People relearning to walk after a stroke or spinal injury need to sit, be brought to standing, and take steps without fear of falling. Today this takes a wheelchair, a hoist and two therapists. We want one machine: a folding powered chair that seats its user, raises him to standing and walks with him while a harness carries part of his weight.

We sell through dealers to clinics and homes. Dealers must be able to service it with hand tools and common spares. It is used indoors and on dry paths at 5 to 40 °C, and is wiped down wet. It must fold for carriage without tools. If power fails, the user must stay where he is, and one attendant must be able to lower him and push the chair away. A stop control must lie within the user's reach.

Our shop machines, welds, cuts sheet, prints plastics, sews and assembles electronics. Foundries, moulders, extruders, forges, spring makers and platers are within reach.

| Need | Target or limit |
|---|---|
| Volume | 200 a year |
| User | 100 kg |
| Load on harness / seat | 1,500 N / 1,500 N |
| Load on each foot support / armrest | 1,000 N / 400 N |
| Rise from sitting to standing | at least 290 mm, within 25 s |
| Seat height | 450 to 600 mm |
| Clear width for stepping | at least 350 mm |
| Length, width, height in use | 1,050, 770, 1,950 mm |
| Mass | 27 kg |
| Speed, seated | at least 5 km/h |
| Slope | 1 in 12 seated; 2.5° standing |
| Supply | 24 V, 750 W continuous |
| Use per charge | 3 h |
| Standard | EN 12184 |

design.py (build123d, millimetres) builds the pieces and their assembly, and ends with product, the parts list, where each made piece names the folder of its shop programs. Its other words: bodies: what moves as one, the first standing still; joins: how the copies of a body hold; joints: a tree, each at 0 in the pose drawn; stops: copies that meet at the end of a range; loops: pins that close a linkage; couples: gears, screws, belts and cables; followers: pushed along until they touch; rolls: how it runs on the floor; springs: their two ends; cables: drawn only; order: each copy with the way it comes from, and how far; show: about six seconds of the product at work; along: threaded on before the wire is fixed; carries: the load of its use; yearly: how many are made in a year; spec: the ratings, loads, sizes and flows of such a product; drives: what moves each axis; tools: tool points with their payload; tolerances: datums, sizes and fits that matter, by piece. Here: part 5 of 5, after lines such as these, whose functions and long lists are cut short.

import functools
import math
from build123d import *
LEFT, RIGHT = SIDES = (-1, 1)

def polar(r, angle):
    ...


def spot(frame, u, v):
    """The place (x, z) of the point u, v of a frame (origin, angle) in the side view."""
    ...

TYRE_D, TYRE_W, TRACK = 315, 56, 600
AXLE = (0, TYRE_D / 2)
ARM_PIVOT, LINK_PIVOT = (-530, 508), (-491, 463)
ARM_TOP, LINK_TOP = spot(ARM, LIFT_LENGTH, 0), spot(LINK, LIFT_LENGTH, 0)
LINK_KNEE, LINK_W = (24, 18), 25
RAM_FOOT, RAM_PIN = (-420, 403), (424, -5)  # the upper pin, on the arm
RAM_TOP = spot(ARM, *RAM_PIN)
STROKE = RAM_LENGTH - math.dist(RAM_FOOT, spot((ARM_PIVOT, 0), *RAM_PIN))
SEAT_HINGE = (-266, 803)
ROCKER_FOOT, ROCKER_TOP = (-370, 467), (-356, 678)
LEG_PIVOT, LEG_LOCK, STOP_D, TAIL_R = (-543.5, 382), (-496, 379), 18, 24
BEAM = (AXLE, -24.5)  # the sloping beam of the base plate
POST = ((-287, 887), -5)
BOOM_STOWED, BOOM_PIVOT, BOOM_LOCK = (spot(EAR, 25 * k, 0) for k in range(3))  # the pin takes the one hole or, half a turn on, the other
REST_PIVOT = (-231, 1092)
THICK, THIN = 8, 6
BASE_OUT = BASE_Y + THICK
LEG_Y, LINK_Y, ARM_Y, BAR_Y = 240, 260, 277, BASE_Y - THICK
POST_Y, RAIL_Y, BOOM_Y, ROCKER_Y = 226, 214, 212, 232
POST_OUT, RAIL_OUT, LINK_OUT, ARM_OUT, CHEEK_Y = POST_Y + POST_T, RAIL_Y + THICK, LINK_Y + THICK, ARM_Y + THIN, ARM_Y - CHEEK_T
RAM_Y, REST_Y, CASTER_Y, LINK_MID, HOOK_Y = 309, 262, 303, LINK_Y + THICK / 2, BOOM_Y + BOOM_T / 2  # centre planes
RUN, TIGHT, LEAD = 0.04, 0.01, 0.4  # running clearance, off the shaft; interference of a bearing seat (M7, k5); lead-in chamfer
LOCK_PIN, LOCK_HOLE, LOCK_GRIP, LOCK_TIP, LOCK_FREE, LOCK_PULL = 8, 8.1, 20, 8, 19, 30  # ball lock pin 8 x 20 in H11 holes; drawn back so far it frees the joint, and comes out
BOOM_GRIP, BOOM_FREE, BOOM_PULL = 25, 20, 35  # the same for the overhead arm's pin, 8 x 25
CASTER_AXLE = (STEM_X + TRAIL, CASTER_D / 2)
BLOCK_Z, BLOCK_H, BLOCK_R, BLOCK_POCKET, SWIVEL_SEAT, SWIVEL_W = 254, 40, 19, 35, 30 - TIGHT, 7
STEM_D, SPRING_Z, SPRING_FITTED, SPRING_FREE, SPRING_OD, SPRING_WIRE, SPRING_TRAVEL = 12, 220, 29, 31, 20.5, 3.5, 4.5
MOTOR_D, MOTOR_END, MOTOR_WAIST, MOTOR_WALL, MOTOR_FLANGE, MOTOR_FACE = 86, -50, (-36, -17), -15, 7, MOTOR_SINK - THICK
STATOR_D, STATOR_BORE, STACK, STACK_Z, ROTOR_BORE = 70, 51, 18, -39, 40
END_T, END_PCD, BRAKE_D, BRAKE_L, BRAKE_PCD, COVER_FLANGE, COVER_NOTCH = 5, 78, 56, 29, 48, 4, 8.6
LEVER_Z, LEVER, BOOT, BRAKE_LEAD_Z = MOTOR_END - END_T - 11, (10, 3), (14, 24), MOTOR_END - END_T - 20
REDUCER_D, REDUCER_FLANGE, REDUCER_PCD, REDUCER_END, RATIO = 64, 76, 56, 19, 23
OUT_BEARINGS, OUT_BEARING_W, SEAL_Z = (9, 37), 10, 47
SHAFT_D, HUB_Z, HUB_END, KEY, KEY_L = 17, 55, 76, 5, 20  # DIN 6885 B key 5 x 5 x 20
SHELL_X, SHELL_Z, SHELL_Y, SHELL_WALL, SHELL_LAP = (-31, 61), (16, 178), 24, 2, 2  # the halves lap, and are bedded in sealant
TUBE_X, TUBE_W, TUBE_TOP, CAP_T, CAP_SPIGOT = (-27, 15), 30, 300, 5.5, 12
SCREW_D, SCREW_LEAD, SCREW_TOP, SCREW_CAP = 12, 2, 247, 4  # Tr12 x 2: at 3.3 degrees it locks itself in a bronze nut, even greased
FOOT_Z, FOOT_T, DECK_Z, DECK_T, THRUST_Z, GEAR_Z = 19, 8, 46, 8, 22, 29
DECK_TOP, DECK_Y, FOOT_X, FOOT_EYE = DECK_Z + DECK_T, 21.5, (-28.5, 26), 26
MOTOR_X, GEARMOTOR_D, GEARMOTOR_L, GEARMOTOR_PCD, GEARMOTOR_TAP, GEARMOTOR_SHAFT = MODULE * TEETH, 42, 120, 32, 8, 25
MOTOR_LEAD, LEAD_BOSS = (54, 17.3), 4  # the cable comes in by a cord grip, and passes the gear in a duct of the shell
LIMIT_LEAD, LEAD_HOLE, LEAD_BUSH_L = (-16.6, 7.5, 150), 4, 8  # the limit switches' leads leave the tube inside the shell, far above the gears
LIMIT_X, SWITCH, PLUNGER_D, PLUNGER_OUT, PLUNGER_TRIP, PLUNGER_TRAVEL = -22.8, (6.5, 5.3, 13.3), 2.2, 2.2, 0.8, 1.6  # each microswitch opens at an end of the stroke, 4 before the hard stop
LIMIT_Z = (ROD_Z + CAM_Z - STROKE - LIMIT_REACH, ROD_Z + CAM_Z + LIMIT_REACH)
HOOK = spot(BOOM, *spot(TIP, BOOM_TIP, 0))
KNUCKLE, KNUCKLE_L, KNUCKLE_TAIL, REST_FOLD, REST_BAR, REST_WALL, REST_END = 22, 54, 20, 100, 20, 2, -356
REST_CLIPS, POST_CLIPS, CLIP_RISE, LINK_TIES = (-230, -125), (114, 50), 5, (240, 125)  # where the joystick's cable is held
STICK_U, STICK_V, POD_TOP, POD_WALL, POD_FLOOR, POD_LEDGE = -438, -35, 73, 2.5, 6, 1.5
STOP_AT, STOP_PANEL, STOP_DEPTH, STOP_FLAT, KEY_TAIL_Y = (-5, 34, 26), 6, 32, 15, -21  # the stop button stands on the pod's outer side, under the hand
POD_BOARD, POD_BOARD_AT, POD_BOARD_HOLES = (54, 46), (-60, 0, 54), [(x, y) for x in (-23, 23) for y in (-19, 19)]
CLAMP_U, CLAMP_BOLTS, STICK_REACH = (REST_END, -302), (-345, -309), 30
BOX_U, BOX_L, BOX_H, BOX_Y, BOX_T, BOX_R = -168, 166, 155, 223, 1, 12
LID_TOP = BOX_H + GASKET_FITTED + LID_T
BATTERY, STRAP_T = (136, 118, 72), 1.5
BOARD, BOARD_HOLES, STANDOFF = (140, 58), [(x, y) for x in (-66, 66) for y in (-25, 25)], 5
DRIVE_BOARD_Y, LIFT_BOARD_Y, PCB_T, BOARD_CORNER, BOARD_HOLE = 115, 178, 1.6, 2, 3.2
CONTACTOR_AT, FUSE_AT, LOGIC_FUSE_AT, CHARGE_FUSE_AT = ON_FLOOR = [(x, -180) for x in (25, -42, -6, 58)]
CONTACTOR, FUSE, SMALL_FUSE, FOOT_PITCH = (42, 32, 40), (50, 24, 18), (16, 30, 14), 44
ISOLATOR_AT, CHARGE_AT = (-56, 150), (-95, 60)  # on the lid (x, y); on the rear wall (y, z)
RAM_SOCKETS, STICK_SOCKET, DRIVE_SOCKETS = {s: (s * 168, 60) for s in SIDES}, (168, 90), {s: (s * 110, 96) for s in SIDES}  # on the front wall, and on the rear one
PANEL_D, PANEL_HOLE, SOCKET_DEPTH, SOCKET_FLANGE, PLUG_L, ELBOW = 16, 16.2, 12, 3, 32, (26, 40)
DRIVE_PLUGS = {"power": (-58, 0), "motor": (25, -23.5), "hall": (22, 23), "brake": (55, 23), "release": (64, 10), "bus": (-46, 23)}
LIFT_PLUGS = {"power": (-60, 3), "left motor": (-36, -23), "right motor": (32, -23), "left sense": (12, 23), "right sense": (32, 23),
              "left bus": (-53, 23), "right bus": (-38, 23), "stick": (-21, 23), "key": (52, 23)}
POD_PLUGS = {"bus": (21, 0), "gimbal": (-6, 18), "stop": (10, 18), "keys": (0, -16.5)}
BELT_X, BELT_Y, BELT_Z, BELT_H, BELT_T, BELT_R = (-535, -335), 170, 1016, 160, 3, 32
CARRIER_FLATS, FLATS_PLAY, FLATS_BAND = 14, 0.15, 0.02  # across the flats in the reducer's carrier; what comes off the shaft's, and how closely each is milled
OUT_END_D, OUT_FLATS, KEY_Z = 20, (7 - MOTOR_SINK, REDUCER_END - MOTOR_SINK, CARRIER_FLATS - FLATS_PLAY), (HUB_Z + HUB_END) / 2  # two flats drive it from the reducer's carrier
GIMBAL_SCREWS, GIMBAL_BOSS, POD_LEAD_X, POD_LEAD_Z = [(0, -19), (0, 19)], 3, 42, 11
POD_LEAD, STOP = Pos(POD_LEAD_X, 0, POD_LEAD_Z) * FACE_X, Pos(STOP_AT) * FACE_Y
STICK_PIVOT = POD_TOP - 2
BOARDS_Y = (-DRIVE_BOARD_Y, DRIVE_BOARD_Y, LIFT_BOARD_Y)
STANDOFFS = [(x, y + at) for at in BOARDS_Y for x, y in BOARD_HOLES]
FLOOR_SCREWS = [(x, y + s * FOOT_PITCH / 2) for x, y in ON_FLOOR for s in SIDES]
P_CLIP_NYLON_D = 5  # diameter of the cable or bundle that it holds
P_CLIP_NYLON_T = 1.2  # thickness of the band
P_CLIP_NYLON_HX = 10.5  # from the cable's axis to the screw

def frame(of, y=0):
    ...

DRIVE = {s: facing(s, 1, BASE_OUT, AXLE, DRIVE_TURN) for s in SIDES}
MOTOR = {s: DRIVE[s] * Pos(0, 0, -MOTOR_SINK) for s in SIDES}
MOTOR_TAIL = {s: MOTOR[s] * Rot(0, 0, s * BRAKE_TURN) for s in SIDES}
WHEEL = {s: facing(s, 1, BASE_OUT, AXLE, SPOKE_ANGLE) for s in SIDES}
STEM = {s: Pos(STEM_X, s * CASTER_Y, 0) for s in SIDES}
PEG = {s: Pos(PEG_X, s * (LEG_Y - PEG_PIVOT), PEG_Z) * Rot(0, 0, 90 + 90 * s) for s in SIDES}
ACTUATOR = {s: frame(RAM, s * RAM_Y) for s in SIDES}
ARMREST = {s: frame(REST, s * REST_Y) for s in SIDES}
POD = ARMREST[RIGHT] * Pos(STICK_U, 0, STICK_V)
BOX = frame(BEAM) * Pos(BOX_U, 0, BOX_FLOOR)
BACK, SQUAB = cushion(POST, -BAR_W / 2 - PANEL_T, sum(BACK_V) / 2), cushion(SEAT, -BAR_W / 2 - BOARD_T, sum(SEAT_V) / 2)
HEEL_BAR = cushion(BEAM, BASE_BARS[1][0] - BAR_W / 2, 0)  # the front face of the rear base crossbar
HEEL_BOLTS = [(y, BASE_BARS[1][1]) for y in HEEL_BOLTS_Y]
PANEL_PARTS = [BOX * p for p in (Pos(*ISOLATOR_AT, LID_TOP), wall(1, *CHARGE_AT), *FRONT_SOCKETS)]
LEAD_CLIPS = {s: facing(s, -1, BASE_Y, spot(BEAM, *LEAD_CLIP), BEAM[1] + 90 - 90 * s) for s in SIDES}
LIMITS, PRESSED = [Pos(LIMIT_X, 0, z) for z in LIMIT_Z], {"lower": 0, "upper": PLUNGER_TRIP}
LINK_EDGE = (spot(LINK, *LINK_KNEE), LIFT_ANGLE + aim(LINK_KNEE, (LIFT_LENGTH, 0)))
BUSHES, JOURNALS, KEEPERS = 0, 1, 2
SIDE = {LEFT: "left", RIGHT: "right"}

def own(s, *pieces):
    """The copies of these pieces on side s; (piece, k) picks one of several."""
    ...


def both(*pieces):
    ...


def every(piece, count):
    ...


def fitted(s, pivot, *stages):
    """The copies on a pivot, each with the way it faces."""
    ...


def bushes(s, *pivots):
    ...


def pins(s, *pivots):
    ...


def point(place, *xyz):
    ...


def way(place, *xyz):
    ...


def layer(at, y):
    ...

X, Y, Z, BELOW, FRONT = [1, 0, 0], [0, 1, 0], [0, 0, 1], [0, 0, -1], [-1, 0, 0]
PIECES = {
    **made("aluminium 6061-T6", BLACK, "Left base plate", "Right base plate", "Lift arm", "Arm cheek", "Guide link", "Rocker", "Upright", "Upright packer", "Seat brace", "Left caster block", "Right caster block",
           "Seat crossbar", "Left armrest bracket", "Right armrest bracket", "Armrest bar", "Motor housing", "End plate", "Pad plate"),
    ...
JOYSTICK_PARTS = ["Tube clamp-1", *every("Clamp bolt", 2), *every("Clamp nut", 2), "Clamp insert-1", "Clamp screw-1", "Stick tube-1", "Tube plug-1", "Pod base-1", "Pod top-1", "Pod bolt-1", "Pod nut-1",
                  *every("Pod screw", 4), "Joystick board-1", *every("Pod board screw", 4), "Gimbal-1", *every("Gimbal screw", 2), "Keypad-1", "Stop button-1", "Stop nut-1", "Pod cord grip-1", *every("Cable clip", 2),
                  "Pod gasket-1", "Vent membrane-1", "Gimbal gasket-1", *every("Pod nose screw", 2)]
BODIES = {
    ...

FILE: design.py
    **{f"{SIDE[s]} {body}": names for s in SIDES for body, names in {
        "arm": own(s, "Lift arm", "Arm cheek", "Cheek pin") + bushes(s, "arm", "arm top", "cheek") + pins(s, "ram top"),
        "link": own(s, "Guide link") + bushes(s, "link", "link top") + every("Link tie", 2) * (s == RIGHT),
        "rocker": own(s, "Rocker") + bushes(s, "horn", "rocker"),
        "actuator": own(s, "Ram foot", "Ram deck", "Deck spacer", "Tube screw", "Deck screw", "Gear motor", "Gear motor screw", "Thrust bearing", "Screw bearing outer", "Ram tube", "Switch strip",
                        "Deck pin", "Float washer", "Foot gasket", "Tube seal", "Wiper", "Wiper plate", "Ram cord grip",
                        "Limit switch", "Crank plug", "Cable bush", "Tube cap", "Cap screw", "Lead shell", "Plain shell", "Shell screw", "Shell tube screw") + bushes(s, "ram"),
        "rod": own(s, "Ram rod", "Lead nut", "Safety nut", "Nut guide", "Nut screw", "Rod eye", "Eye screw") + bushes(s, "ram top"),
        "screw": own(s, "Lead screw", ("Ram gear", 0), "Lead set screw", "Screw cap", "Screw cap screw", "Thrust race", "Screw bearing inner"),
        **{f"{end} limit": own(s, ("Limit plunger", k)) for k, end in enumerate(PRESSED)},
        "pinion": own(s, "Gear motor shaft", ("Ram gear", 1), "Gear set screw", "Crank screw"),
        "wheel": own(s, "Rim", "Tyre", "Output shaft", "Key", "Wheel washer", "Wheel nut", "Seal sleeve", "Bearing spacer", "Output bearing inner", "Reducer carrier"),
        "rotor": own(s, "Rotor", "Rotor hub", "Rotor shaft", "Brake disc", "Reducer sun", "Rear rotor bearing inner", "Front rotor bearing inner"),
        "leg": own(s, "leg", "caster block", "Block screw", "Swivel bearing outer", "Peg block", "Peg block screw", "Peg washer", "Peg bolt", "Peg nut") + bushes(s, "leg"),
        "leg pin": own(s, "Lock pin"),
        "swivel": own(s, "Swivel sleeve", "Stem bush", "Swivel spacer", "Swivel bearing inner", "Caster spring"),
        "fork": own(s, "Caster fork", "Caster stem", "Stem nut", "Stem washer", "Axle bolt", "Axle nut", "Axle spacer", "Hub spacer", "Hub bearing inner"),
        "caster": own(s, "Caster hub", "Caster tyre", "Hub bearing outer"),
        "peg": own(s, "Foot peg"),
        "overhead arm": own(s, "Overhead arm") + bushes(s, "boom"),
        "overhead pin": own(s, "Button pin"),
        "armrest": own(s, "Armrest knuckle", "Armrest bar", "Knuckle screw", "Pad plate", "Arm pad", "Pad screw", "Bar plug") + bushes(s, "armrest") + JOYSTICK_PARTS * (s == RIGHT),
    }.items()},
}


def joins(s):
    def join(how, *listed):
        return [[a, b, how] for piece, other in listed for a in own(s, piece) for b in own(s, other)]

    seats = {"arm": "Lift arm", "arm top": "Lift arm", "cheek": "Arm cheek", "link": "Guide link", "link top": "Guide link", "leg": "leg", "boom": "Overhead arm", "seat": "Seat rail", "horn": "Rocker",
             "rocker": "Rocker", "ram": "Ram foot", "ram top": "Rod eye", "armrest": "Armrest knuckle"}
    return ([[name, *own(s, piece), "press"] for pivot, piece in seats.items() for name in bushes(s, pivot)]
            + join("press", ("Swivel bearing outer", "caster block"), ("Swivel bearing inner", "Swivel sleeve"), ("Stem bush", "Swivel sleeve"), ("Hub bearing outer", "Caster hub"),
                   ("Cheek pin", "Lift arm"), ("Cheek pin", "Arm cheek"), ("Boom stop", "post"), ("Rocker bar pin", "base plate"), ("Rocker bar pin", "Rocker bar"),
                   ("Output bearing outer", "Gear housing"), ("Output bearing inner", "Output shaft"), ("Output seal", "Gear housing"),
                   ("Front rotor bearing outer", "Motor housing"), ("Rear rotor bearing inner", "Rotor shaft"), ("Front rotor bearing inner", "Rotor shaft"), ("Rotor hub", "Rotor shaft"),
                   ("Lead bush", "Motor housing"), ("Deck pin", "Ram deck"), ("Screw bearing inner", "Lead screw"), ("Cable bush", "Ram tube"),
                   ("Ram cord grip", "Lead shell"), ("Bar plug", "Armrest bar"))
            + join("press", ("Caster tyre", "Caster hub"), ("Tyre", "Rim"))  # stretched over the rim
            + join("glue", ("Stator", "Motor housing"), ("Rotor", "Rotor hub"), ("Arm pad", "Pad plate"), ("Limit switch", "Switch strip"), ("Foot gasket", "Ram foot"))
            + join("glue", ("Plain shell", "Lead shell"), ("Rod eye", "Ram rod"))  # screwed, and bedded in sealant
            + join("linked", ("Ring", "Hook")) + join("tie", ("Back strap", "post"))  # webbing led round a bar
            + join("sew", ("Shoulder pad", "Riser"), ("Pad sleeve", "Riser"), ("Rear strap", "Riser"), ("Rear strap", "Yoke"), ("Thigh strap", "Thigh loop"), ("Loop binding", "Thigh loop"))
            + [[name, "Belt-1", "sew"] for name in own(s, "Long tail", "Yoke", "Thigh loop")]
            + [[name, "Back panel-1", "sew"] for name in own(s, "Back strap")])


BUCKLED = list(zip(every("Buckle", 3), every("Buckle strap", 3), ["Waist strap-1", *both("Thigh strap")]))  # each buckle, its fixed strap and its adjustable one
JOINS = joins(LEFT) + joins(RIGHT) + [
    *[[strap, buckle, "tie"] for buckle, *straps in BUCKLED for strap in straps], *[[name, "Belt-1", "sew"] for name in ["Waist strap-1", *every("Buckle strap", 3), *every("Belt binding", 2)]],
    ["Back foam-1", "Back panel-1", "glue"], ["Back cover-1", "Back foam-1", "glue"], ["Seat foam-1", "Seat board-1", "glue"], ["Seat cover-1", "Seat foam-1", "glue"],
    ["Pod gasket-1", "Pod base-1", "glue"], ["Vent membrane-1", "Pod base-1", "glue"], ["Heel pad-1", "Heel guard-1", "glue"],
    ["Keypad-1", "Pod top-1", "glue"], ["Lid gasket-1", "Box lid-1", "glue"], *[[name, "Box tray-1", "glue"] for name in ["Battery mat-1", *every("Battery buffer", 2), *every("Heat pad", 2)]],
    *[[name, "Box tray-1", "glue"] for name in both("Box end")],  # bedded in sealant
    *[[name, "Guide link-2", "tie"] for name in every("Link tie", 2)],
    ["Clamp insert-1", "Tube clamp-1", "press"],  # melted in
    ["Tube plug-1", "Stick tube-1", "press"], ["Pod cord grip-1", "Pod base-1", "press"], *[[name, on, "press"] for name, on in zip(every("Cable clip", 4), ["Armrest bar-2"] * 2 + ["Right post-1"] * 2)],  # plugs and clips hold by barbs
    ["Charge cap-1", "Charge socket-1", "press"], *[[name, "Box tray-1", "press"] for name in every("Standoff", len(STANDOFFS))]]  # the standoffs are clinched


def hinge(name, on, moves, at, axis=Y, **more):
    return {"name": name, "type": "hinge", "on": on, "moves": moves, "at": at, "axis": axis, **more}


def slide(name, on, moves, at, axis, span, **more):
    return {"name": name, "type": "slide", "on": on, "moves": moves, "at": at, "axis": axis, "range": span, **more}


LEG_FOLD, BOOM_FOLD, PEG_FOLD, STICK_TILT = 94.4, 180, 96.6, 18


def joints(s):
    n, along = SIDE[s], way(ACTUATOR[s], 0, 0, 1)
    return [
        hinge(f"{n} wheel", "base", f"{n} wheel", layer(AXLE, s * TRACK / 2)),
        hinge(f"{n} rotor", "base", f"{n} rotor", point(MOTOR[s], 0, 0, STACK_Z)),
        hinge(f"{n} arm", "base", f"{n} arm", layer(ARM_PIVOT, s * (ARM_Y + THIN / 2))),
        hinge(f"{n} link", "base", f"{n} link", layer(LINK_PIVOT, s * LINK_MID)),
        hinge(f"{n} rocker", "base", f"{n} rocker", layer(ROCKER_FOOT, s * (ROCKER_Y + THIN / 2))),
        hinge(f"{n} actuator", "base", f"{n} actuator", layer(RAM_FOOT, s * RAM_Y)),
        slide(f"{n} lift", f"{n} actuator", f"{n} rod", point(ACTUATOR[s], 0, 0, TUBE_TOP), along, [-STROKE, 0]),
        hinge(f"{n} screw", f"{n} actuator", f"{n} screw", point(ACTUATOR[s], 0, 0, DECK_Z), along),
        hinge(f"{n} pinion", f"{n} actuator", f"{n} pinion", point(ACTUATOR[s], MOTOR_X, 0, DECK_Z), along),
        *[slide(f"{n} {end} limit", f"{n} actuator", f"{n} {end} limit", point(ACTUATOR[s] * at, SWITCH[0], 0, 0), way(ACTUATOR[s], *X), [pressed - PLUNGER_TRAVEL, pressed])
          for at, (end, pressed) in zip(LIMITS, PRESSED.items())],
        slide(f"{n} leg lock", "base", f"{n} leg pin", layer(LEG_LOCK, s * BASE_OUT), [0, s, 0], [0, LOCK_PULL], comes_out=True),
        hinge(f"{n} leg", "base", f"{n} leg", layer(LEG_PIVOT, s * (LEG_Y + THICK / 2)), range=[-LEG_FOLD, 0],
              after={f"{n} leg lock": LOCK_FREE, f"{n} suspension": SPRING_TRAVEL}, holds_by=own(s, "Lock pin", "leg")),  # the front is lifted to fold it
        hinge(f"{n} swivel", f"{n} leg", f"{n} swivel", point(STEM[s], 0, 0, BLOCK_Z), Z),
        slide(f"{n} suspension", f"{n} swivel", f"{n} fork", point(STEM[s], 0, 0, BLOCK_Z), Z, [0, SPRING_TRAVEL]),
        hinge(f"{n} caster", f"{n} fork", f"{n} caster", layer(CASTER_AXLE, s * CASTER_Y)),
        hinge(f"{n} peg", f"{n} leg", f"{n} peg", point(PEG[s]), [-s, 0, 0], range=[0, PEG_FOLD], holds_by=own(s, ("Peg washer", 0), "Foot peg")),
        hinge(f"{n} overhead arm", "back", f"{n} overhead arm", layer(BOOM_PIVOT, s * HOOK_Y), range=[0, BOOM_FOLD],
              after={f"{SIDE[k]} overhead lock": BOOM_FREE for k in SIDES}, holds_by=own(s, "Button pin", "post")),  # folded with the harness unhooked
        slide(f"{n} overhead lock", f"{n} overhead arm", f"{n} overhead pin", layer(BOOM_LOCK, s * BOOM_Y), [0, -s, 0], [0, BOOM_PULL], comes_out=True),
        hinge(f"{n} armrest", "back", f"{n} armrest", layer(REST_PIVOT, s * REST_Y), range=[0, REST_FOLD], holds_by=[pins(s, "armrest")[2], bushes(s, "armrest")[0]]),
    ]


JOINTS = joints(LEFT) + joints(RIGHT) + [
    hinge("back", "left arm", "back", layer(ARM_TOP, -ARM_Y - THIN / 2)),
    hinge("seat", "back", "seat", layer(SEAT_HINGE, -RAIL_Y - THICK / 2)),
    hinge("harness", "left overhead arm", "harness", layer(HOOK, -HOOK_Y), slack=True, range=[0, 45]),  # it swings every way on its two hooks
    {"name": "joystick", "type": "ball", "on": "right armrest", "moves": "stick", "at": point(POD, 0, 0, STICK_PIVOT), "axis": way(POD, 0, 0, 1),
     "range": [-STICK_TILT, STICK_TILT], "holds_by": ["Gimbal-1", "Stick-1"]}]
LOOPS = [{"between": ["right arm", "back"], "at": layer(ARM_TOP, ARM_Y + THIN / 2), "axis": Y},
         {"between": ["right overhead arm", "harness"], "at": layer(HOOK, HOOK_Y), "axis": Y}] + [
    {"between": [f"{SIDE[s]} {body}", other.format(SIDE[s])], "at": layer(at, s * y), "axis": Y} for s in SIDES
    for body, other, at, y in (("link", "back", LINK_TOP, LINK_MID), ("rocker", "seat", ROCKER_TOP, ROCKER_Y + THIN / 2), ("rod", "{} arm", RAM_TOP, RAM_Y))]
COUPLES = [couple for s, n in SIDE.items() for couple in (
    {"follows": f"{n} rotor", "drive": f"{n} wheel", "ratio": RATIO, "between": own(s, "Reducer sun", "Reducer carrier"), "unit": True},
    {"follows": f"{n} screw", "drive": f"{n} lift", "ratio": -360 / SCREW_LEAD, "between": own(s, "Lead screw", "Lead nut"), "unit": True},
    {"follows": f"{n} pinion", "drive": f"{n} screw", "ratio": -1, "between": own(s, ("Ram gear", 1), ("Ram gear", 0))})]
STOPS = [{"joint": f"{n} {joint}", "at": at, "between": own(s, *between)} for s, n in SIDE.items() for joint, at, between in (
    ("leg", 0, ("leg", "Leg stop")), ("leg", -LEG_FOLD, ("caster block", "base plate")), ("suspension", 0, (("Stem washer", 1), ("Stem bush", 1))), ("suspension", SPRING_TRAVEL, ("Caster stem", ("Stem bush", 0))),
    ("overhead arm", 0, ("Overhead arm", "Boom stop")), ("peg", 0, ("Foot peg", "Peg block")), ("peg", PEG_FOLD, ("Foot peg", "leg")), ("armrest", 0, ("Armrest knuckle", "armrest bracket")), ("armrest", REST_FOLD, ("Armrest knuckle", "armrest bracket")))]


# ---------------------------------------------------------------- Order of assembly
def put(names, source=None, travel=60, **more):
    return {"put": [names] if isinstance(names, str) else names, **({"from": source, "travel": travel} if source else {}), **more}


def group(name, *steps):
    return {"group": name, "steps": list(steps)}


def fit(s, pivot, stage):
    return [put(name, [0, s * side, 0]) for name, side in fitted(s, pivot, stage)]


def bushed(s, piece, *pivots):
    return group(f"{SIDE[s]} {piece.lower()}", put(own(s, piece)), *[step for pivot in pivots for step in fit(s, pivot, BUSHES)])


def side_steps(s):
    """Shorthand for one side: a step that puts its copies, and one that puts its group."""
    return (lambda source, *pieces, **more: put(own(s, *pieces), source, **more)), (lambda source, name, **more: put(f"@{SIDE[s]} {name}", source, **more))


def build_actuator(s):
    add, add_group = side_steps(s)
    top, foot, rear, front, right, left = (way(ACTUATOR[s], *d) for d in (Z, BELOW, X, FRONT, Y, [0, -1, 0]))
    return [
        group(f"{SIDE[s]} tube", add(None, "Switch strip"), *[add(rear, ("Limit switch", k), ("Limit plunger", k)) for k in range(2)], add(top, "Ram tube", travel=260),
              add(right, "Cable bush"), add(top, "Tube seal", travel=140)),
        group(f"{SIDE[s]} screw", add(None, "Lead screw", "Lead nut", "Safety nut"), add(foot, "Nut guide", travel=220), add(top, "Screw cap"), add(top, "Screw cap screw"), add(top, "Ram rod"),
              *[add(side, ("Nut screw", k)) for k, side in enumerate((left, right, front, rear))]),
        group(f"{SIDE[s]} actuator", add(None, "Ram deck"), add(foot, "Deck pin"), add(foot, "Float washer"), add(foot, "Screw bearing outer", "Screw bearing inner"), add(top, "Gear motor", "Gear motor shaft"), add(foot, "Gear motor screw"),
              add_group(top, "tube", travel=140), add_group(top, "screw", travel=290, aside={own(s, ("Limit plunger", 1))[0]: [PLUNGER_TRIP * v for v in front]}),
              add(foot, ("Ram gear", 0)), add(rear, "Lead set screw", travel=8), add(foot, ("Ram gear", 1)), add(rear, "Gear set screw"), add(foot, "Crank screw"),
              add(foot, "Thrust bearing", "Thrust race"), add(foot, "Deck spacer"),
              add(foot, "Ram foot"), add(foot, "Tube screw", "Deck screw"), add(foot, "Foot gasket"), *[add(top, piece, travel=180) for piece in ("Tube cap", "Wiper", "Wiper plate")],
              add(top, "Cap screw"), add(top, "Rod eye"), add(front, ("Eye screw", 0)),
              add(rear, ("Eye screw", 1)), *fit(s, "ram", BUSHES), *fit(s, "ram top", BUSHES), add(right, "Lead shell"), add(foot, "Ram cord grip"), add(left, "Crank plug"), add(left, "Plain shell"),
              add(left, ("Shell screw", 0), ("Shell tube screw", 0)), add(right, ("Shell screw", 1), ("Shell tube screw", 1)))]


def build_drive(s):
    add, add_group = side_steps(s)
    out, inside, n = [0, s, 0], [0, -s, 0], SIDE[s]
    return [
        group(f"{n} output", add(None, "Gear housing"), add(inside, ("Output bearing outer", 0), ("Output bearing inner", 0)), add(out, "Bearing spacer"),
              add(out, ("Output bearing outer", 1), ("Output bearing inner", 1)), add(inside, "Output shaft", travel=100), add(out, "Seal sleeve"), add(out, "Output seal"),
              add(way(WHEEL[s], *X), "Key")),
        group(f"{n} rotor", add(None, "Rotor shaft"), add(inside, "Rotor hub"), add(inside, "Rotor"), add(inside, "Rear rotor bearing outer", "Rear rotor bearing inner")),
        group(f"{n} end plate", add(None, "End plate"), add(out, "Preload washer")),
        group(f"{n} motor", add(None, "Motor housing"), add(inside, "Front rotor bearing outer", "Front rotor bearing inner"), add(inside, "Stator"), add(way(DRIVE[s], *X), "Lead bush"),
              add_group(inside, "rotor"), add_group(inside, "end plate"), add(inside, "End plate screw"), add(out, "Reducer ring", "Reducer sun", "Reducer carrier"), add(out, "Reducer screw"), add(inside, "Brake", "Brake disc", "Brake boot"),
              add(inside, "Brake screw"), add(inside, "Brake cover"), add(inside, "Cover screw")),
        group(f"{n} wheel", add(None, "Rim"), add(inside, "Tyre")),
        add_group(inside, "motor"), add_group(out, "output"), add(out, "Drive screw", travel=120), add_group(out, "wheel", travel=80), add(out, "Wheel washer"), add(out, "Wheel nut")]


def build_leg(s):
    add, add_group = side_steps(s)
    out, inside, n = [0, s, 0], [0, -s, 0], SIDE[s]
    return [
        group(f"{n} caster wheel", add(None, "Caster hub"), add(inside, ("Hub bearing outer", 0), ("Hub bearing inner", 0)), add(out, "Hub spacer"),
              add(out, ("Hub bearing outer", 1), ("Hub bearing inner", 1)), add(out, "Caster tyre"), add(inside, ("Axle spacer", 0)), add(out, ("Axle spacer", 1))),
        group(f"{n} fork", add(None, "Caster fork"), add(Z, "Caster stem"), add(BELOW, ("Stem washer", 0)), add(BELOW, ("Stem nut", 0)), add(Z, "Caster spring", travel=100), add_group(BELOW, "caster wheel", travel=110),
              add(out, "Axle bolt", travel=80), add(inside, "Axle nut")),
        group(f"{n} caster", add(None, "caster block"), add(Z, ("Swivel bearing outer", 1), ("Swivel bearing inner", 1)), add(BELOW, "Swivel spacer"),
              add(BELOW, ("Swivel bearing outer", 0), ("Swivel bearing inner", 0)), add(BELOW, "Swivel sleeve"), add(BELOW, ("Stem bush", 0)), add(Z, ("Stem bush", 1)),
              add_group(BELOW, "fork", travel=80), add(Z, ("Stem washer", 1)), add(Z, ("Stem nut", 1))),
        group(f"{n} leg", add(None, "leg"), *fit(s, "leg", BUSHES), add_group(out, "caster"), add(inside, "Block screw"), add(inside, "Peg block"), add(out, "Peg block screw"), add(Z, "Foot peg"),
              add(Z, "Peg washer"), add(FRONT, "Peg bolt"), add(X, "Peg nut")),
        add(inside, "Leg stop"), add(out, "Stop screw"), *fit(s, "leg", JOURNALS), add_group(inside, "leg", travel=15), *fit(s, "leg", KEEPERS), add(out, "Lock pin")]


def build_box():
    (top, floor, rear, front), nuts = (way(BOX, *d) for d in (Z, BELOW, X, FRONT)), every("Panel nut", len(PANEL_PARTS))
    return [
        group("lid", put("Box lid-1"), put("Isolator-1", top), put(nuts[0], floor), put("Lid gasket-1", floor)),
        group("box", put("Box tray-1"), put(every("Standoff", len(STANDOFFS)), floor), put(["Charge socket-1", *both("Drive socket")], rear), put([nuts[1], *both("Drive nut")], front),
              put([*both("Ram socket"), "Stick socket-1"], front), put(nuts[2:], rear), put("Charge cap-1", rear), put(every("Heat pad", 2), top),
              put(["Contactor-1", "Fuse-1", "Logic fuse-1", "Charge fuse-1", "Lift board-1", *every("Drive board", 2)], top, 150), put(every("Floor screw", len(FLOOR_SCREWS)), floor),
              put(every("Board screw", len(STANDOFFS)), top), put("Battery mat-1", top), put("Battery buffer-1", rear), put("Battery buffer-2", front),
              put(both("box angle"), front), put(both("Wall screw"), front), put(both("Wall nut"), rear), *[put(own(s, "Box end"), [0, s, 0]) for s in SIDES],
              put(both(("Tray screw", 0, 1)), front), put(both(("Tray screw", 2, 3)), rear)),
        put("@box", top, 170), put("Battery-1", top, 150), put("Battery strap-1", top, 150), put(every("Box bolt", 4), top), put(every("Box nut", 4), floor),
        *[put(own(s, piece), [0, s * side, 0]) for s in SIDES for piece, side in (("Angle bolt", 1), ("Angle nut", -1))],
        put("@lid", top), put(both("Lid screw"), top), put("Top crossbar-1", top), *[put(own(s, "Top bar screw"), [0, s, 0]) for s in SIDES],
        put(both("Drive plug"), rear, 15), put([*both("Ram plug"), "Stick plug-1"], front)]


def build_chair():
    """Seat, back and rockers, built on the bench."""
    front, rear = way(SQUAB, *Z), way(SQUAB, *BELOW)
    steps = [put("Seat crossbar-1"), put("Seat board-1", front), put("Seat crossbar-2", rear), put(every("Seat board bolt", 4), front), put(every("Seat board nut", 4), rear),
             put("Seat foam-1", front), put("Seat cover-1", front)]
    for s in SIDES:
        (add, add_group), out, inside = side_steps(s), [0, s, 0], [0, -s, 0]
        sleeved = lambda pivot: [put(name, out) for name, _ in fitted(s, pivot, JOURNALS)[::-1]]
        steps += [add_group(out, "rail"), add(out, "Seat bar screw"),
                  *sleeved("seat"), *fit(s, "horn", JOURNALS), add_group(out, "rocker"), *fit(s, "horn", KEEPERS), *sleeved("rocker"), add(out, "Rocker bar"),
                  *fit(s, "rocker", KEEPERS), add_group(out, "post"), *fit(s, "seat", KEEPERS)]
        steps += [put(every("Back crossbar", 2), Y)] * (s == LEFT) + [add(out, "Back bar screw")]
    posts = [group(f"{SIDE[s]} post", put(own(s, "post")), put(own(s, "Boom stop"), [0, -s, 0]), *fit(s, "arm top", JOURNALS), *fit(s, "link top", JOURNALS), put(own(s, "armrest bracket"), [0, s, 0]),
                   put(own(s, "Bracket bolt"), [0, s, 0]), put(own(s, "Bracket nut"), [0, -s, 0])) for s in SIDES]
    rails = [group(f"{SIDE[s]} rail", put(own(s, "Seat rail")), *fit(s, "seat", BUSHES), put(own(s, "Seat brace"), [0, s, 0]), put(own(s, "Brace bolt"), [0, s, 0]),
                   put(own(s, "Brace nut"), [0, -s, 0])) for s in SIDES]
    front = way(BACK, *Z)
    return [*posts, *rails, *[bushed(s, "Rocker", "horn", "rocker") for s in SIDES],
            group("chair", *steps, put(both("Back strap"), in_place="threaded"), put("Back panel-1", front), put("Back foam-1", front), put("Back cover-1", front)),
            put("@chair", Z, 100)]


def build_lift(s):
    (add, add_group), out, inside = side_steps(s), [0, s, 0], [0, -s, 0]
    arm = bushed(s, "Lift arm", "arm")
    arm["steps"] += [add(inside, "Cheek pin"), add(inside, "Arm cheek"), *fit(s, "arm top", BUSHES), *fit(s, "cheek", BUSHES), *fit(s, "ram top", JOURNALS)]
    return [*fit(s, "link", JOURNALS), add(out, "Rocker bar pin"), add(inside, "Rocker bar screw"), *fit(s, "arm", JOURNALS),
            bushed(s, "Guide link", "link", "link top"), add_group(out, "guide link"), *fit(s, "link", KEEPERS), *fit(s, "link top", KEEPERS),
            arm, add_group(out, "lift arm"), *fit(s, "arm", KEEPERS), *fit(s, "arm top", KEEPERS), *fit(s, "ram", JOURNALS), *build_actuator(s), add_group(out, "actuator"),
            *fit(s, "ram", KEEPERS), *fit(s, "ram top", KEEPERS)]


def build_top(s):
    (add, add_group), out, inside = side_steps(s), [0, s, 0], [0, -s, 0]
    top, floor, front, rear = (way(ARMREST[s], *d) for d in (Z, BELOW, FRONT, X))
    armrest = bushed(s, "Armrest knuckle", "armrest")
    armrest["steps"] += [add(front, "Armrest bar"), add(floor, "Knuckle screw"), add(top, "Pad plate"), add(floor, "Pad screw"), add(top, "Arm pad"), add(front, "Bar plug")]
    joystick = [
        group("pod base", put("Pod base-1"), put("Stop button-1", out), put("Stop nut-1", inside, 32), put("Pod cord grip-1", rear), put("Vent membrane-1", top), put("Pod gasket-1", top)),
        group("pod", put("Pod top-1"), put(["Gimbal-1", "Stick-1", "Gimbal gasket-1"], top), put(every("Gimbal screw", 2), floor, 80), put("Joystick board-1", floor), put(every("Pod board screw", 4), floor),
              put("Keypad-1", top, 5), put("@pod base", floor, 80), put(every("Pod screw", 4) + every("Pod nose screw", 2), floor), put("Stick tube-1", rear), put("Pod bolt-1", inside), put("Pod nut-1", out)),
        put("Tube clamp-1", floor), put("Clamp insert-1", floor), put(every("Clamp bolt", 2), inside), put(every("Clamp nut", 2), out), put("@pod", front, 90), put("Clamp screw-1", floor),
        put("Tube plug-1", rear), put(every("Cable clip", 2), floor), put(["Cable clip-3", "Cable clip-4"], out), put(every("Link tie", 2), in_place="tied")]
    return [*fit(s, "armrest", JOURNALS), armrest, add_group(out, "armrest knuckle"), *fit(s, "armrest", KEEPERS), *joystick * (s == RIGHT),
            *fit(s, "boom", JOURNALS), bushed(s, "Overhead arm", "boom"), add_group(inside, "overhead arm"), *fit(s, "boom", KEEPERS), add(inside, "Button pin")]


def build_harness():
    aside = [group(buckle.lower(), put(buckle), *[put(strap, in_place="threaded") for strap in straps]) for buckle, *straps in BUCKLED]
    steps = [put("Belt-1"), put("Belt binding-1", BELOW), put("Belt binding-2", Z)]
    for s in SIDES:
        (add, add_group), out = side_steps(s), [0, s, 0]
        aside += [group(f"{SIDE[s]} riser", add(None, "Ring", "Adjuster"), add(None, "Riser", in_place="threaded"), add(None, "Long tail", in_place="threaded"),
                        add([0, -s, 0], "Shoulder pad"), add(out, "Pad sleeve")),
                  group(f"{SIDE[s]} loop", add(None, "Thigh loop"), add([0, -1, 0], ("Loop binding", 0)), add(Y, ("Loop binding", 1)))]
        steps += [add_group(BELOW, "loop", travel=80), add(out, "Yoke"), add_group(out, "riser"), add(out, "Rear strap")]
    return [*aside, group("harness", *steps, *[put(f"@{buckle.lower()}", FRONT) for buckle, *_ in BUCKLED]), put("@harness", FRONT, 420), put(both("Hook"), in_place="opened")]  # by their gates


ORDER = [
    put("Left base plate-1"), put(every("Base crossbar", 2), Y), put("Right base plate-1", Y),
    *[step for s in SIDES for step in (put(own(s, "Crossbar screw"), [0, s, 0]), put(own(s, "Upright packer"), [0, -s, 0]), put(own(s, "Upright"), [0, -s, 0]),
                                       put(own(s, "Upright screw"), [0, s, 0]), *[put(own(s, piece), [0, -s, 0]) for piece in ("Lead clip", "Lead clip washer", "Lead clip screw")])],
    group("heel guard", put("Heel guard-1"), put("Heel pad-1", way(HEEL_BAR, *Z))), put("@heel guard", way(HEEL_BAR, 0, -1, 0)),
    put(every("Heel bolt", len(HEEL_BOLTS)), way(HEEL_BAR, *Z), 30), put(every("Heel nut", len(HEEL_BOLTS)), way(HEEL_BAR, *BELOW)),
    *build_drive(LEFT), *build_drive(RIGHT), *build_leg(LEFT), *build_leg(RIGHT), *build_box(), *build_chair(),
    *build_lift(LEFT), *build_lift(RIGHT), *build_top(LEFT), *build_top(RIGHT), *build_harness()]


# Pack rail: 25.2 V from the lithium pack (protection board, thermistor), by the 40 A fuse and the isolator on the lid to the contactor.
# Charging: 29.4 V, 3 A, from the socket by the 5 A fuse to the pack. The charger's plug ties the third contact to minus; by a core to the key plug and a diode this holds the contactor open.
# Logic rail: 25.2 V, 1.2 A, from the contactor's live terminal by the 2 A fuse to the lift board's key plug, and on to the joystick, which makes its own 5 V.
# Run rail: the logic rail after the stop button's closed contact, back through the joystick's cable. It alone feeds the contactor's coil (2 W), both brakes, and 12 V and 5 V on the three boards in the box.
# Stop: the button latches open; that, a broken core or a pulled plug kills the run rail, so the bridges turn off, the contactor opens and the brakes close, whatever the processors and the turning motors do.
# The joystick board compares the run rail with the button's second contact, and so finds a bridged loop and stops the chair over the bus.
# Power rail: 25.2 V, 30 A rated and 38 A for seconds, from the contactor by 2.5 mm2 wires to the bridges of the three boards, and back to the pack's minus.
# Wheel motors: 24 V, 15 A rated, 19 A peak, each on its drive board's three half bridges (gate drivers, 20 kHz, trip at 23 A); phases and the three Hall sensors share one 6 mm cable, to a plug of 30 A a phase.
# Brakes: 24 V, 0.4 A, each on its drive board's low-side switch, by a 4 mm cable that shares the motor's plug; without current they close.
# Brake release: two more cores of that cable bring the lever's microswitch to the drive board; while it is open that wheel's bridges are held off, and the other wheel and the lift are barred over the bus.
# Tilt: an accelerometer on the lift board, at 3.3 V. Raised with 100 kg the braked wheels slip at 5 degrees, so beyond 3 the lift only goes down, and the wheels turn only once it is down.
# Supply: while the rams run, the lift board holds the wheels still over the bus, as both together would draw more than 750 W.
# Lift motors: 24 V, 3.7 A rated, 4.6 A peak, each on a full bridge of the lift board, which shorts it at rest. One 5 mm cable of seven cores brings motor, Hall encoder and limit switches to the actuator's plug.
# Lift sensors: behind the socket, encoder and limit switches go to the sense plug; an open switch bars that direction at the gate driver.
# Joystick: gimbal (5 V, two opposed outputs an axis, which are cross-checked and pulled out of range if a core breaks), keypad, lamps and horn on the joystick board; RS-485, minus, logic and run rail by a 5 mm cable to the lift board; RS-485 and run rail go on to both drive boards.
def cable(d, colour, *stretches):
    """Each stretch is a body, its frame, and points in that frame."""
    route = [(body, Vector(point(place, *p))) for body, place, *points in stretches for p in points]
    ways = [(route[min(k + 1, len(route) - 1)][1] - here).normalized() + (here - route[max(k - 1, 0)][1]).normalized() if 0 < k < len(route) - 1
            else route[k + (k == 0)][1] - route[k - (k > 0)][1] for k, (_, here) in enumerate(route)]
    return {"d": d, "finish": f"{colour} rubber", "through": [[body, list(p), list(w.normalized())] for (body, p), w in zip(route, ways)]}


def boxed(*points):
    return ("base", BOX, *points)


def plug(board_y, at, aside=0):
    """Down into a plug of a board in the box."""
    return [(at[0], board_y + at[1] + aside, z) for z in (34, STANDOFF + PCB_T)]


def terminal(at, housing, end):
    """Down onto the front (-1) or rear (1) terminal of a fuse or the contactor."""
    return [(at[0] + end * housing[0] / 4, at[1], BOX_T + housing[2] + z) for z in (22, 8)]


def from_socket(end, at, aside=0):
    """Into the box, from a socket in its front (-1) or rear (1) wall."""
    return [(end * (BOX_L / 2 - SOCKET_DEPTH - run), at[0] + aside, at[1]) for run in (0, 10)]


def to_plug(at, aside=0):
    return [(-BOX_L / 2 - PLUG_L - run, at[0] + aside, at[1]) for run in (14, 0)]


def actuator_leads(s):
    body, n, socket, (x, y, z) = f"{SIDE[s]} actuator", SIDE[s], RAM_SOCKETS[s], LIMIT_LEAD
    motor = [(MOTOR_X + 11.5, 12.5, DECK_TOP + 116), *[(*MOTOR_LEAD, height) for height in (DECK_TOP + 104, DECK_TOP + 80, DECK_TOP, SHELL_Z[0], 0, -6)]]
    limit = lambda at, end: [(LIMIT_X + 2, 0, at - end * SWITCH[2] / 2), *[(LIMIT_X + 2, 0, z + end * run) for run in (20, 14, 8)], *[(x, y + run, z + end * 0.65) for run in (-2, 1, LEAD_BUSH_L)],
                             (x + 6, 19.5, z + 2 + end), (12, 19, z + 12 + end), (MOTOR_X - 12, 12, DECK_TOP + 112 + end)]
    held = [(s * run, P_CLIP_NYLON_HX, P_CLIP_NYLON_D / 2 + P_CLIP_NYLON_T) for run in (-22, -6, 6, 14)]
    across_box = lambda u: [(u, -150, BATTERY[2] + 22), (u + 20, -70, BATTERY[2] + 44), (u + 20, 110, BATTERY[2] + 44)] * (s == LEFT)
    return [*[cable(1.2, "black", (body, ACTUATOR[s], *limit(at, end))) for at, end in zip(LIMIT_Z, SIDES)],
            cable(5, "black", (body, ACTUATOR[s], *motor), ("base", frame(BEAM), (-420, s * 272, -4), (-410, s * 247, -10)), ("base", LEAD_CLIPS[s], *held),
                  ("base", frame(BEAM), (-328, s * 205, 8)), boxed(*to_plug(socket))),
            cable(3.5, "black", boxed(*from_socket(-1, socket, -3), *across_box(-46), *plug(LIFT_BOARD_Y, LIFT_PLUGS[f"{n} motor"]))),
            cable(3, "grey", boxed(*from_socket(-1, socket, 3), *across_box(-40), *plug(LIFT_BOARD_Y, LIFT_PLUGS[f"{n} sense"])))]


def drive_leads(s):
    (y, z), x, lead = DRIVE_SOCKETS[s], BOX_L / 2 + ELBOW[0], MOTOR_END + 7
    elbow = lambda rise: [(x, y + s * (ELBOW[1] + run), z + rise) for run in (10, 0)]
    loop = [(*polar(r, -s * turn), BRAKE_LEAD_Z + out) for r, turn, out in ((BRAKE_D / 2, 0, 0), (BRAKE_D / 2 + 10, 0, 0), (60, 25, 0), (72, 65, 6), (88, 90, 6))]
    return [cable(6, "black", ("base", MOTOR[s], (STATOR_D / 2 - 2, 0, lead), (MOTOR_D / 2 + 9, 0, lead)), boxed((x + 14, s * 194, z - 8), *elbow(-2))),
            cable(4, "black", ("base", MOTOR_TAIL[s], *loop), boxed(*elbow(3.5))),
            *[cable(d, colour, boxed(*from_socket(1, (y, z), aside), *plug(s * DRIVE_BOARD_Y, DRIVE_PLUGS[name])))
              for d, colour, aside, name in ((6, "black", -6, "motor"), (2, "grey", -1, "release"), (2.5, "grey", 2, "hall"), (3, "black", 6, "brake"))]]


def power_leads():
    pack, over = lambda x, z: [(x, -BATTERY[1] / 2 - run, z) for run in (0, 14)], BATTERY[2] + 16  # the pack's leads leave it before and behind the strap
    isolator, key = lambda dy: [(ISOLATOR_AT[0], ISOLATOR_AT[1] + dy, LID_TOP - z) for z in (52, 36)], lambda aside: plug(LIFT_BOARD_Y, LIFT_PLUGS["key"], aside)
    live, switched = (terminal(CONTACTOR_AT, CONTACTOR, end) for end in SIDES)
    leads = [cable(4.5, "red", boxed(*pack(-45, 60), *terminal(FUSE_AT, FUSE, -1))),
             cable(4.5, "red", boxed(*terminal(FUSE_AT, FUSE, 1)[::-1], (-45, -100, over), (-58, 100, over), *isolator(-4))),
             cable(4.5, "red", boxed(*isolator(4)[::-1], (-30, 120, over + 6), (0, -130, over + 6), *live)),
             cable(3.5, "red", boxed(*live[::-1], (0, CONTACTOR_AT[1], 62), *terminal(LOGIC_FUSE_AT, SMALL_FUSE, 1))),
             cable(2, "red", boxed(*terminal(LOGIC_FUSE_AT, SMALL_FUSE, -1)[::-1], (10, -110, over), (30, 150, over), *key(-1))),
             cable(3, "black", boxed((CONTACTOR_AT[0], CONTACTOR_AT[1] + CONTACTOR[1] / 2, 30), (CONTACTOR_AT[0] + 4, -150, 40), (40, -100, over), (44, 150, over), *key(1))),
             cable(3.5, "red", boxed(*pack(59, 44), (59, -150, 46), *terminal(CHARGE_FUSE_AT, SMALL_FUSE, 1))),
             cable(2.5, "red", boxed(*from_socket(1, CHARGE_AT, -4), (52, -150, 56), *terminal(CHARGE_FUSE_AT, SMALL_FUSE, -1))),
             cable(2.5, "black", boxed(*from_socket(1, CHARGE_AT, 4), *pack(59, 54)[::-1])),
             cable(1.5, "grey", boxed(*from_socket(1, CHARGE_AT), (56, -70, over), (56, 150, over), *key(3)))]
    for k, (y, at) in enumerate(zip(BOARDS_Y, (DRIVE_PLUGS["power"], DRIVE_PLUGS["power"], LIFT_PLUGS["power"]))):
        bridge = lambda x: [(x, -70, over + 12), (x, 80, over + 12)] * (y > 0)
        leads += [cable(3.5, "red", boxed(*switched[::-1], (20, -140, over), *bridge(-10 - 6 * k), *plug(y, at, 2.5))),
                  cable(3.5, "black", boxed(*pack(-55, 50), *bridge(-30 - 6 * k), *plug(y, at, -2.5)))]
    return leads + [cable(3, "grey", boxed(*plug(LIFT_BOARD_Y, LIFT_PLUGS[f"{SIDE[s]} bus"])[::-1], *by, *plug(s * DRIVE_BOARD_Y, DRIVE_PLUGS["bus"])))
                    for s, by in ((RIGHT, [(-44, 170, 52)]), (LEFT, [(-38, 90, over + 20), (-38, -60, over + 20)]))]

def joystick_leads():
    board, lead, middle = POD * Pos(POD_BOARD_AT), STICK_V + POD_LEAD_Z, LINK_MID
    held = lambda clips, at: [at(k + math.copysign(8, clips[1] - clips[0]) * end) for k in clips for end in SIDES]
    coil = [(x, 196 + 1.5 * k, z) for k in range(9) for x, z in [spot(((-275, 360), 90 - 90 * k), 30, 0)]]
    tail, stop = POD_BOARD_AT[0], POD * STOP
    return [cable(2, "grey", ("right armrest", POD, (-14, 0, POD_TOP - 26), (-30, 6, POD_TOP - 32)), ("right armrest", board, (*POD_PLUGS["gimbal"], -10), (*POD_PLUGS["gimbal"], 0))),
            cable(0.3, "grey", ("right armrest", POD, (tail, KEY_TAIL_Y, POD_TOP), (tail, KEY_TAIL_Y, POD_TOP - 5)), ("right armrest", board, (0, -28, 5), (0, -27, -2), (0, -22, -2), (*POD_PLUGS["keys"], 0))),
            cable(2.5, "red", ("right armrest", stop, (0, 0, -STOP_DEPTH), (0, 0, -STOP_DEPTH - 8)), ("right armrest", POD, (-22, -7, 28), (-48, 10, 35)),
                  ("right armrest", board, (*POD_PLUGS["stop"], -10), (*POD_PLUGS["stop"], 0))),
            cable(5, "black", ("right armrest", board, (*POD_PLUGS["bus"], 0), (*POD_PLUGS["bus"], -16)), ("right armrest", POD, (-15, 0, 16), *[(POD_LEAD_X + run, 0, POD_LEAD_Z) for run in (-18, -10, 10)]),
                  ("right armrest", ARMREST[RIGHT], (CLAMP_U[0], 0, lead), (CLAMP_U[1], 0, lead), *held(REST_CLIPS, lambda u: (u, 0, -REST_BAR / 2 - CLIP_RISE)),
                   (-88, 16, -20), (-40, 26, -6), (2, 27, 2)),  # a free loop round the pivot, 60 longer than the folded armrest needs
                  ("back", frame(POST), (62, 287, 190), (48, 274, 160), (12, 250, 148), *held(POST_CLIPS, lambda v: (0, POST_OUT + CLIP_RISE, v)), (20, 241, 10), (48, 242, -50), (48, 250, -120)),
                  ("right link", frame(LINK_EDGE), (310, middle, -26), *held(LINK_TIES, lambda u: (u, middle, -LINK_W / 2 - 2.5)), (72, middle, -38)),
                  ("base", Pos(), (-395, 268, 470), (-368, 268, 400), (-345, 255, 345), (-315, 215, 345), *coil, (-248, 205, 365), (-275, 196, 338), (-300, 182, 350), (-280, 170, 362)),
                  boxed(*to_plug(STICK_SOCKET))),
            cable(3, "grey", boxed(*from_socket(-1, STICK_SOCKET), *plug(LIFT_BOARD_Y, LIFT_PLUGS["stick"])))]


CABLES = actuator_leads(LEFT) + actuator_leads(RIGHT) + drive_leads(LEFT) + drive_leads(RIGHT) + power_leads() + joystick_leads()

product = {
    "name": "Standing rehabilitation wheelchair robot",
    "yearly": 200,
    "pieces": PIECES,
    "bodies": BODIES,
    "joins": JOINS,
    "joints": JOINTS,
    "loops": LOOPS,
    "couples": COUPLES,
    "stops": STOPS,
    "drives": [drive for s, n in SIDE.items() for drive in (
        {"joint": f"{n} wheel", "by": own(s, "Stator", "Rotor"), "rated": 24, "peak": 30, "speed": 600, "brake": True},
        {"joint": f"{n} lift", "by": own(s, "Gear motor", "Gear motor shaft"), "rated": 2400, "peak": 3000, "speed": 7})],  # 2.4 N m through the spur pair and a screw of 34% efficiency
    "tools": [{"on": "Belt-1", "at": [sum(BELT_X) / 2, 0, BELT_Z], "payload_kg": 100}],
    "rolls": {"along": FRONT, "wheels": [[f"{n} {joint}", *own(s, tyre)] for s, n in SIDE.items() for joint, tyre in (("wheel", "Tyre"), ("caster", "Caster tyre"))]},
    "springs": [{"copy": own(s, "Caster spring")[0], "from": [f"{n} fork", point(STEM[s], 0, 0, SPRING_Z)], "to": [f"{n} swivel", point(STEM[s], 0, 0, SPRING_Z + SPRING_FITTED)]} for s, n in SIDE.items()],
    "followers": [{"joint": "harness", "between": ["Thigh loop-1", "Seat cover-1"], "toward": -1},  # the rising seat pushes the empty harness ahead of it
                  *[{"joint": f"{n} {end} limit", "between": own(s, ("Limit plunger", k), "Nut guide"), "toward": 1} for s, n in SIDE.items() for k, end in enumerate(PRESSED)]],
    "cables": CABLES,
    "order": ORDER,
    "show": [{"move": {"roll": 400}, "seconds": 1.5}, {"move": {"left lift": -STROKE, "right lift": -STROKE}, "seconds": 2}, {"move": {"roll": 0}, "seconds": 1},
             {"move": {"left lift": 0, "right lift": 0}, "seconds": 2}],
    "tolerances": {"Output shaft": {"general": "ISO 2768-mK", "datums": [[0, (SHAFT_D + TIGHT) / 2, OUT_BEARINGS[1]], [0, OUT_END_D / 2, OUT_BEARINGS[0]]],  # the bearings' seat and its shoulder
                                    "features": [{"at": [s * OUT_FLATS[2] / 2, 0, sum(OUT_FLATS[:2]) / 2], "place": FLATS_BAND} for s in SIDES]},
                   "together": [["Lift arm", "Arm cheek"]]},  # their three common bores are reamed through both, and they stay a pair
    "carries": [{"on": both("Hook"), "newtons": 1500}],
    "spec": {"size": [950, 697, 1760], "grams": 27000, "volts": 24, "watts": 750,
             "loads": [{"on": "Seat board-1", "newtons": 1500, "way": way(SQUAB, *BELOW)}, {"on": "Arm pad-1", "newtons": 400, "way": BELOW}, {"on": "Foot peg-1", "newtons": 1000, "way": BELOW}]},
}
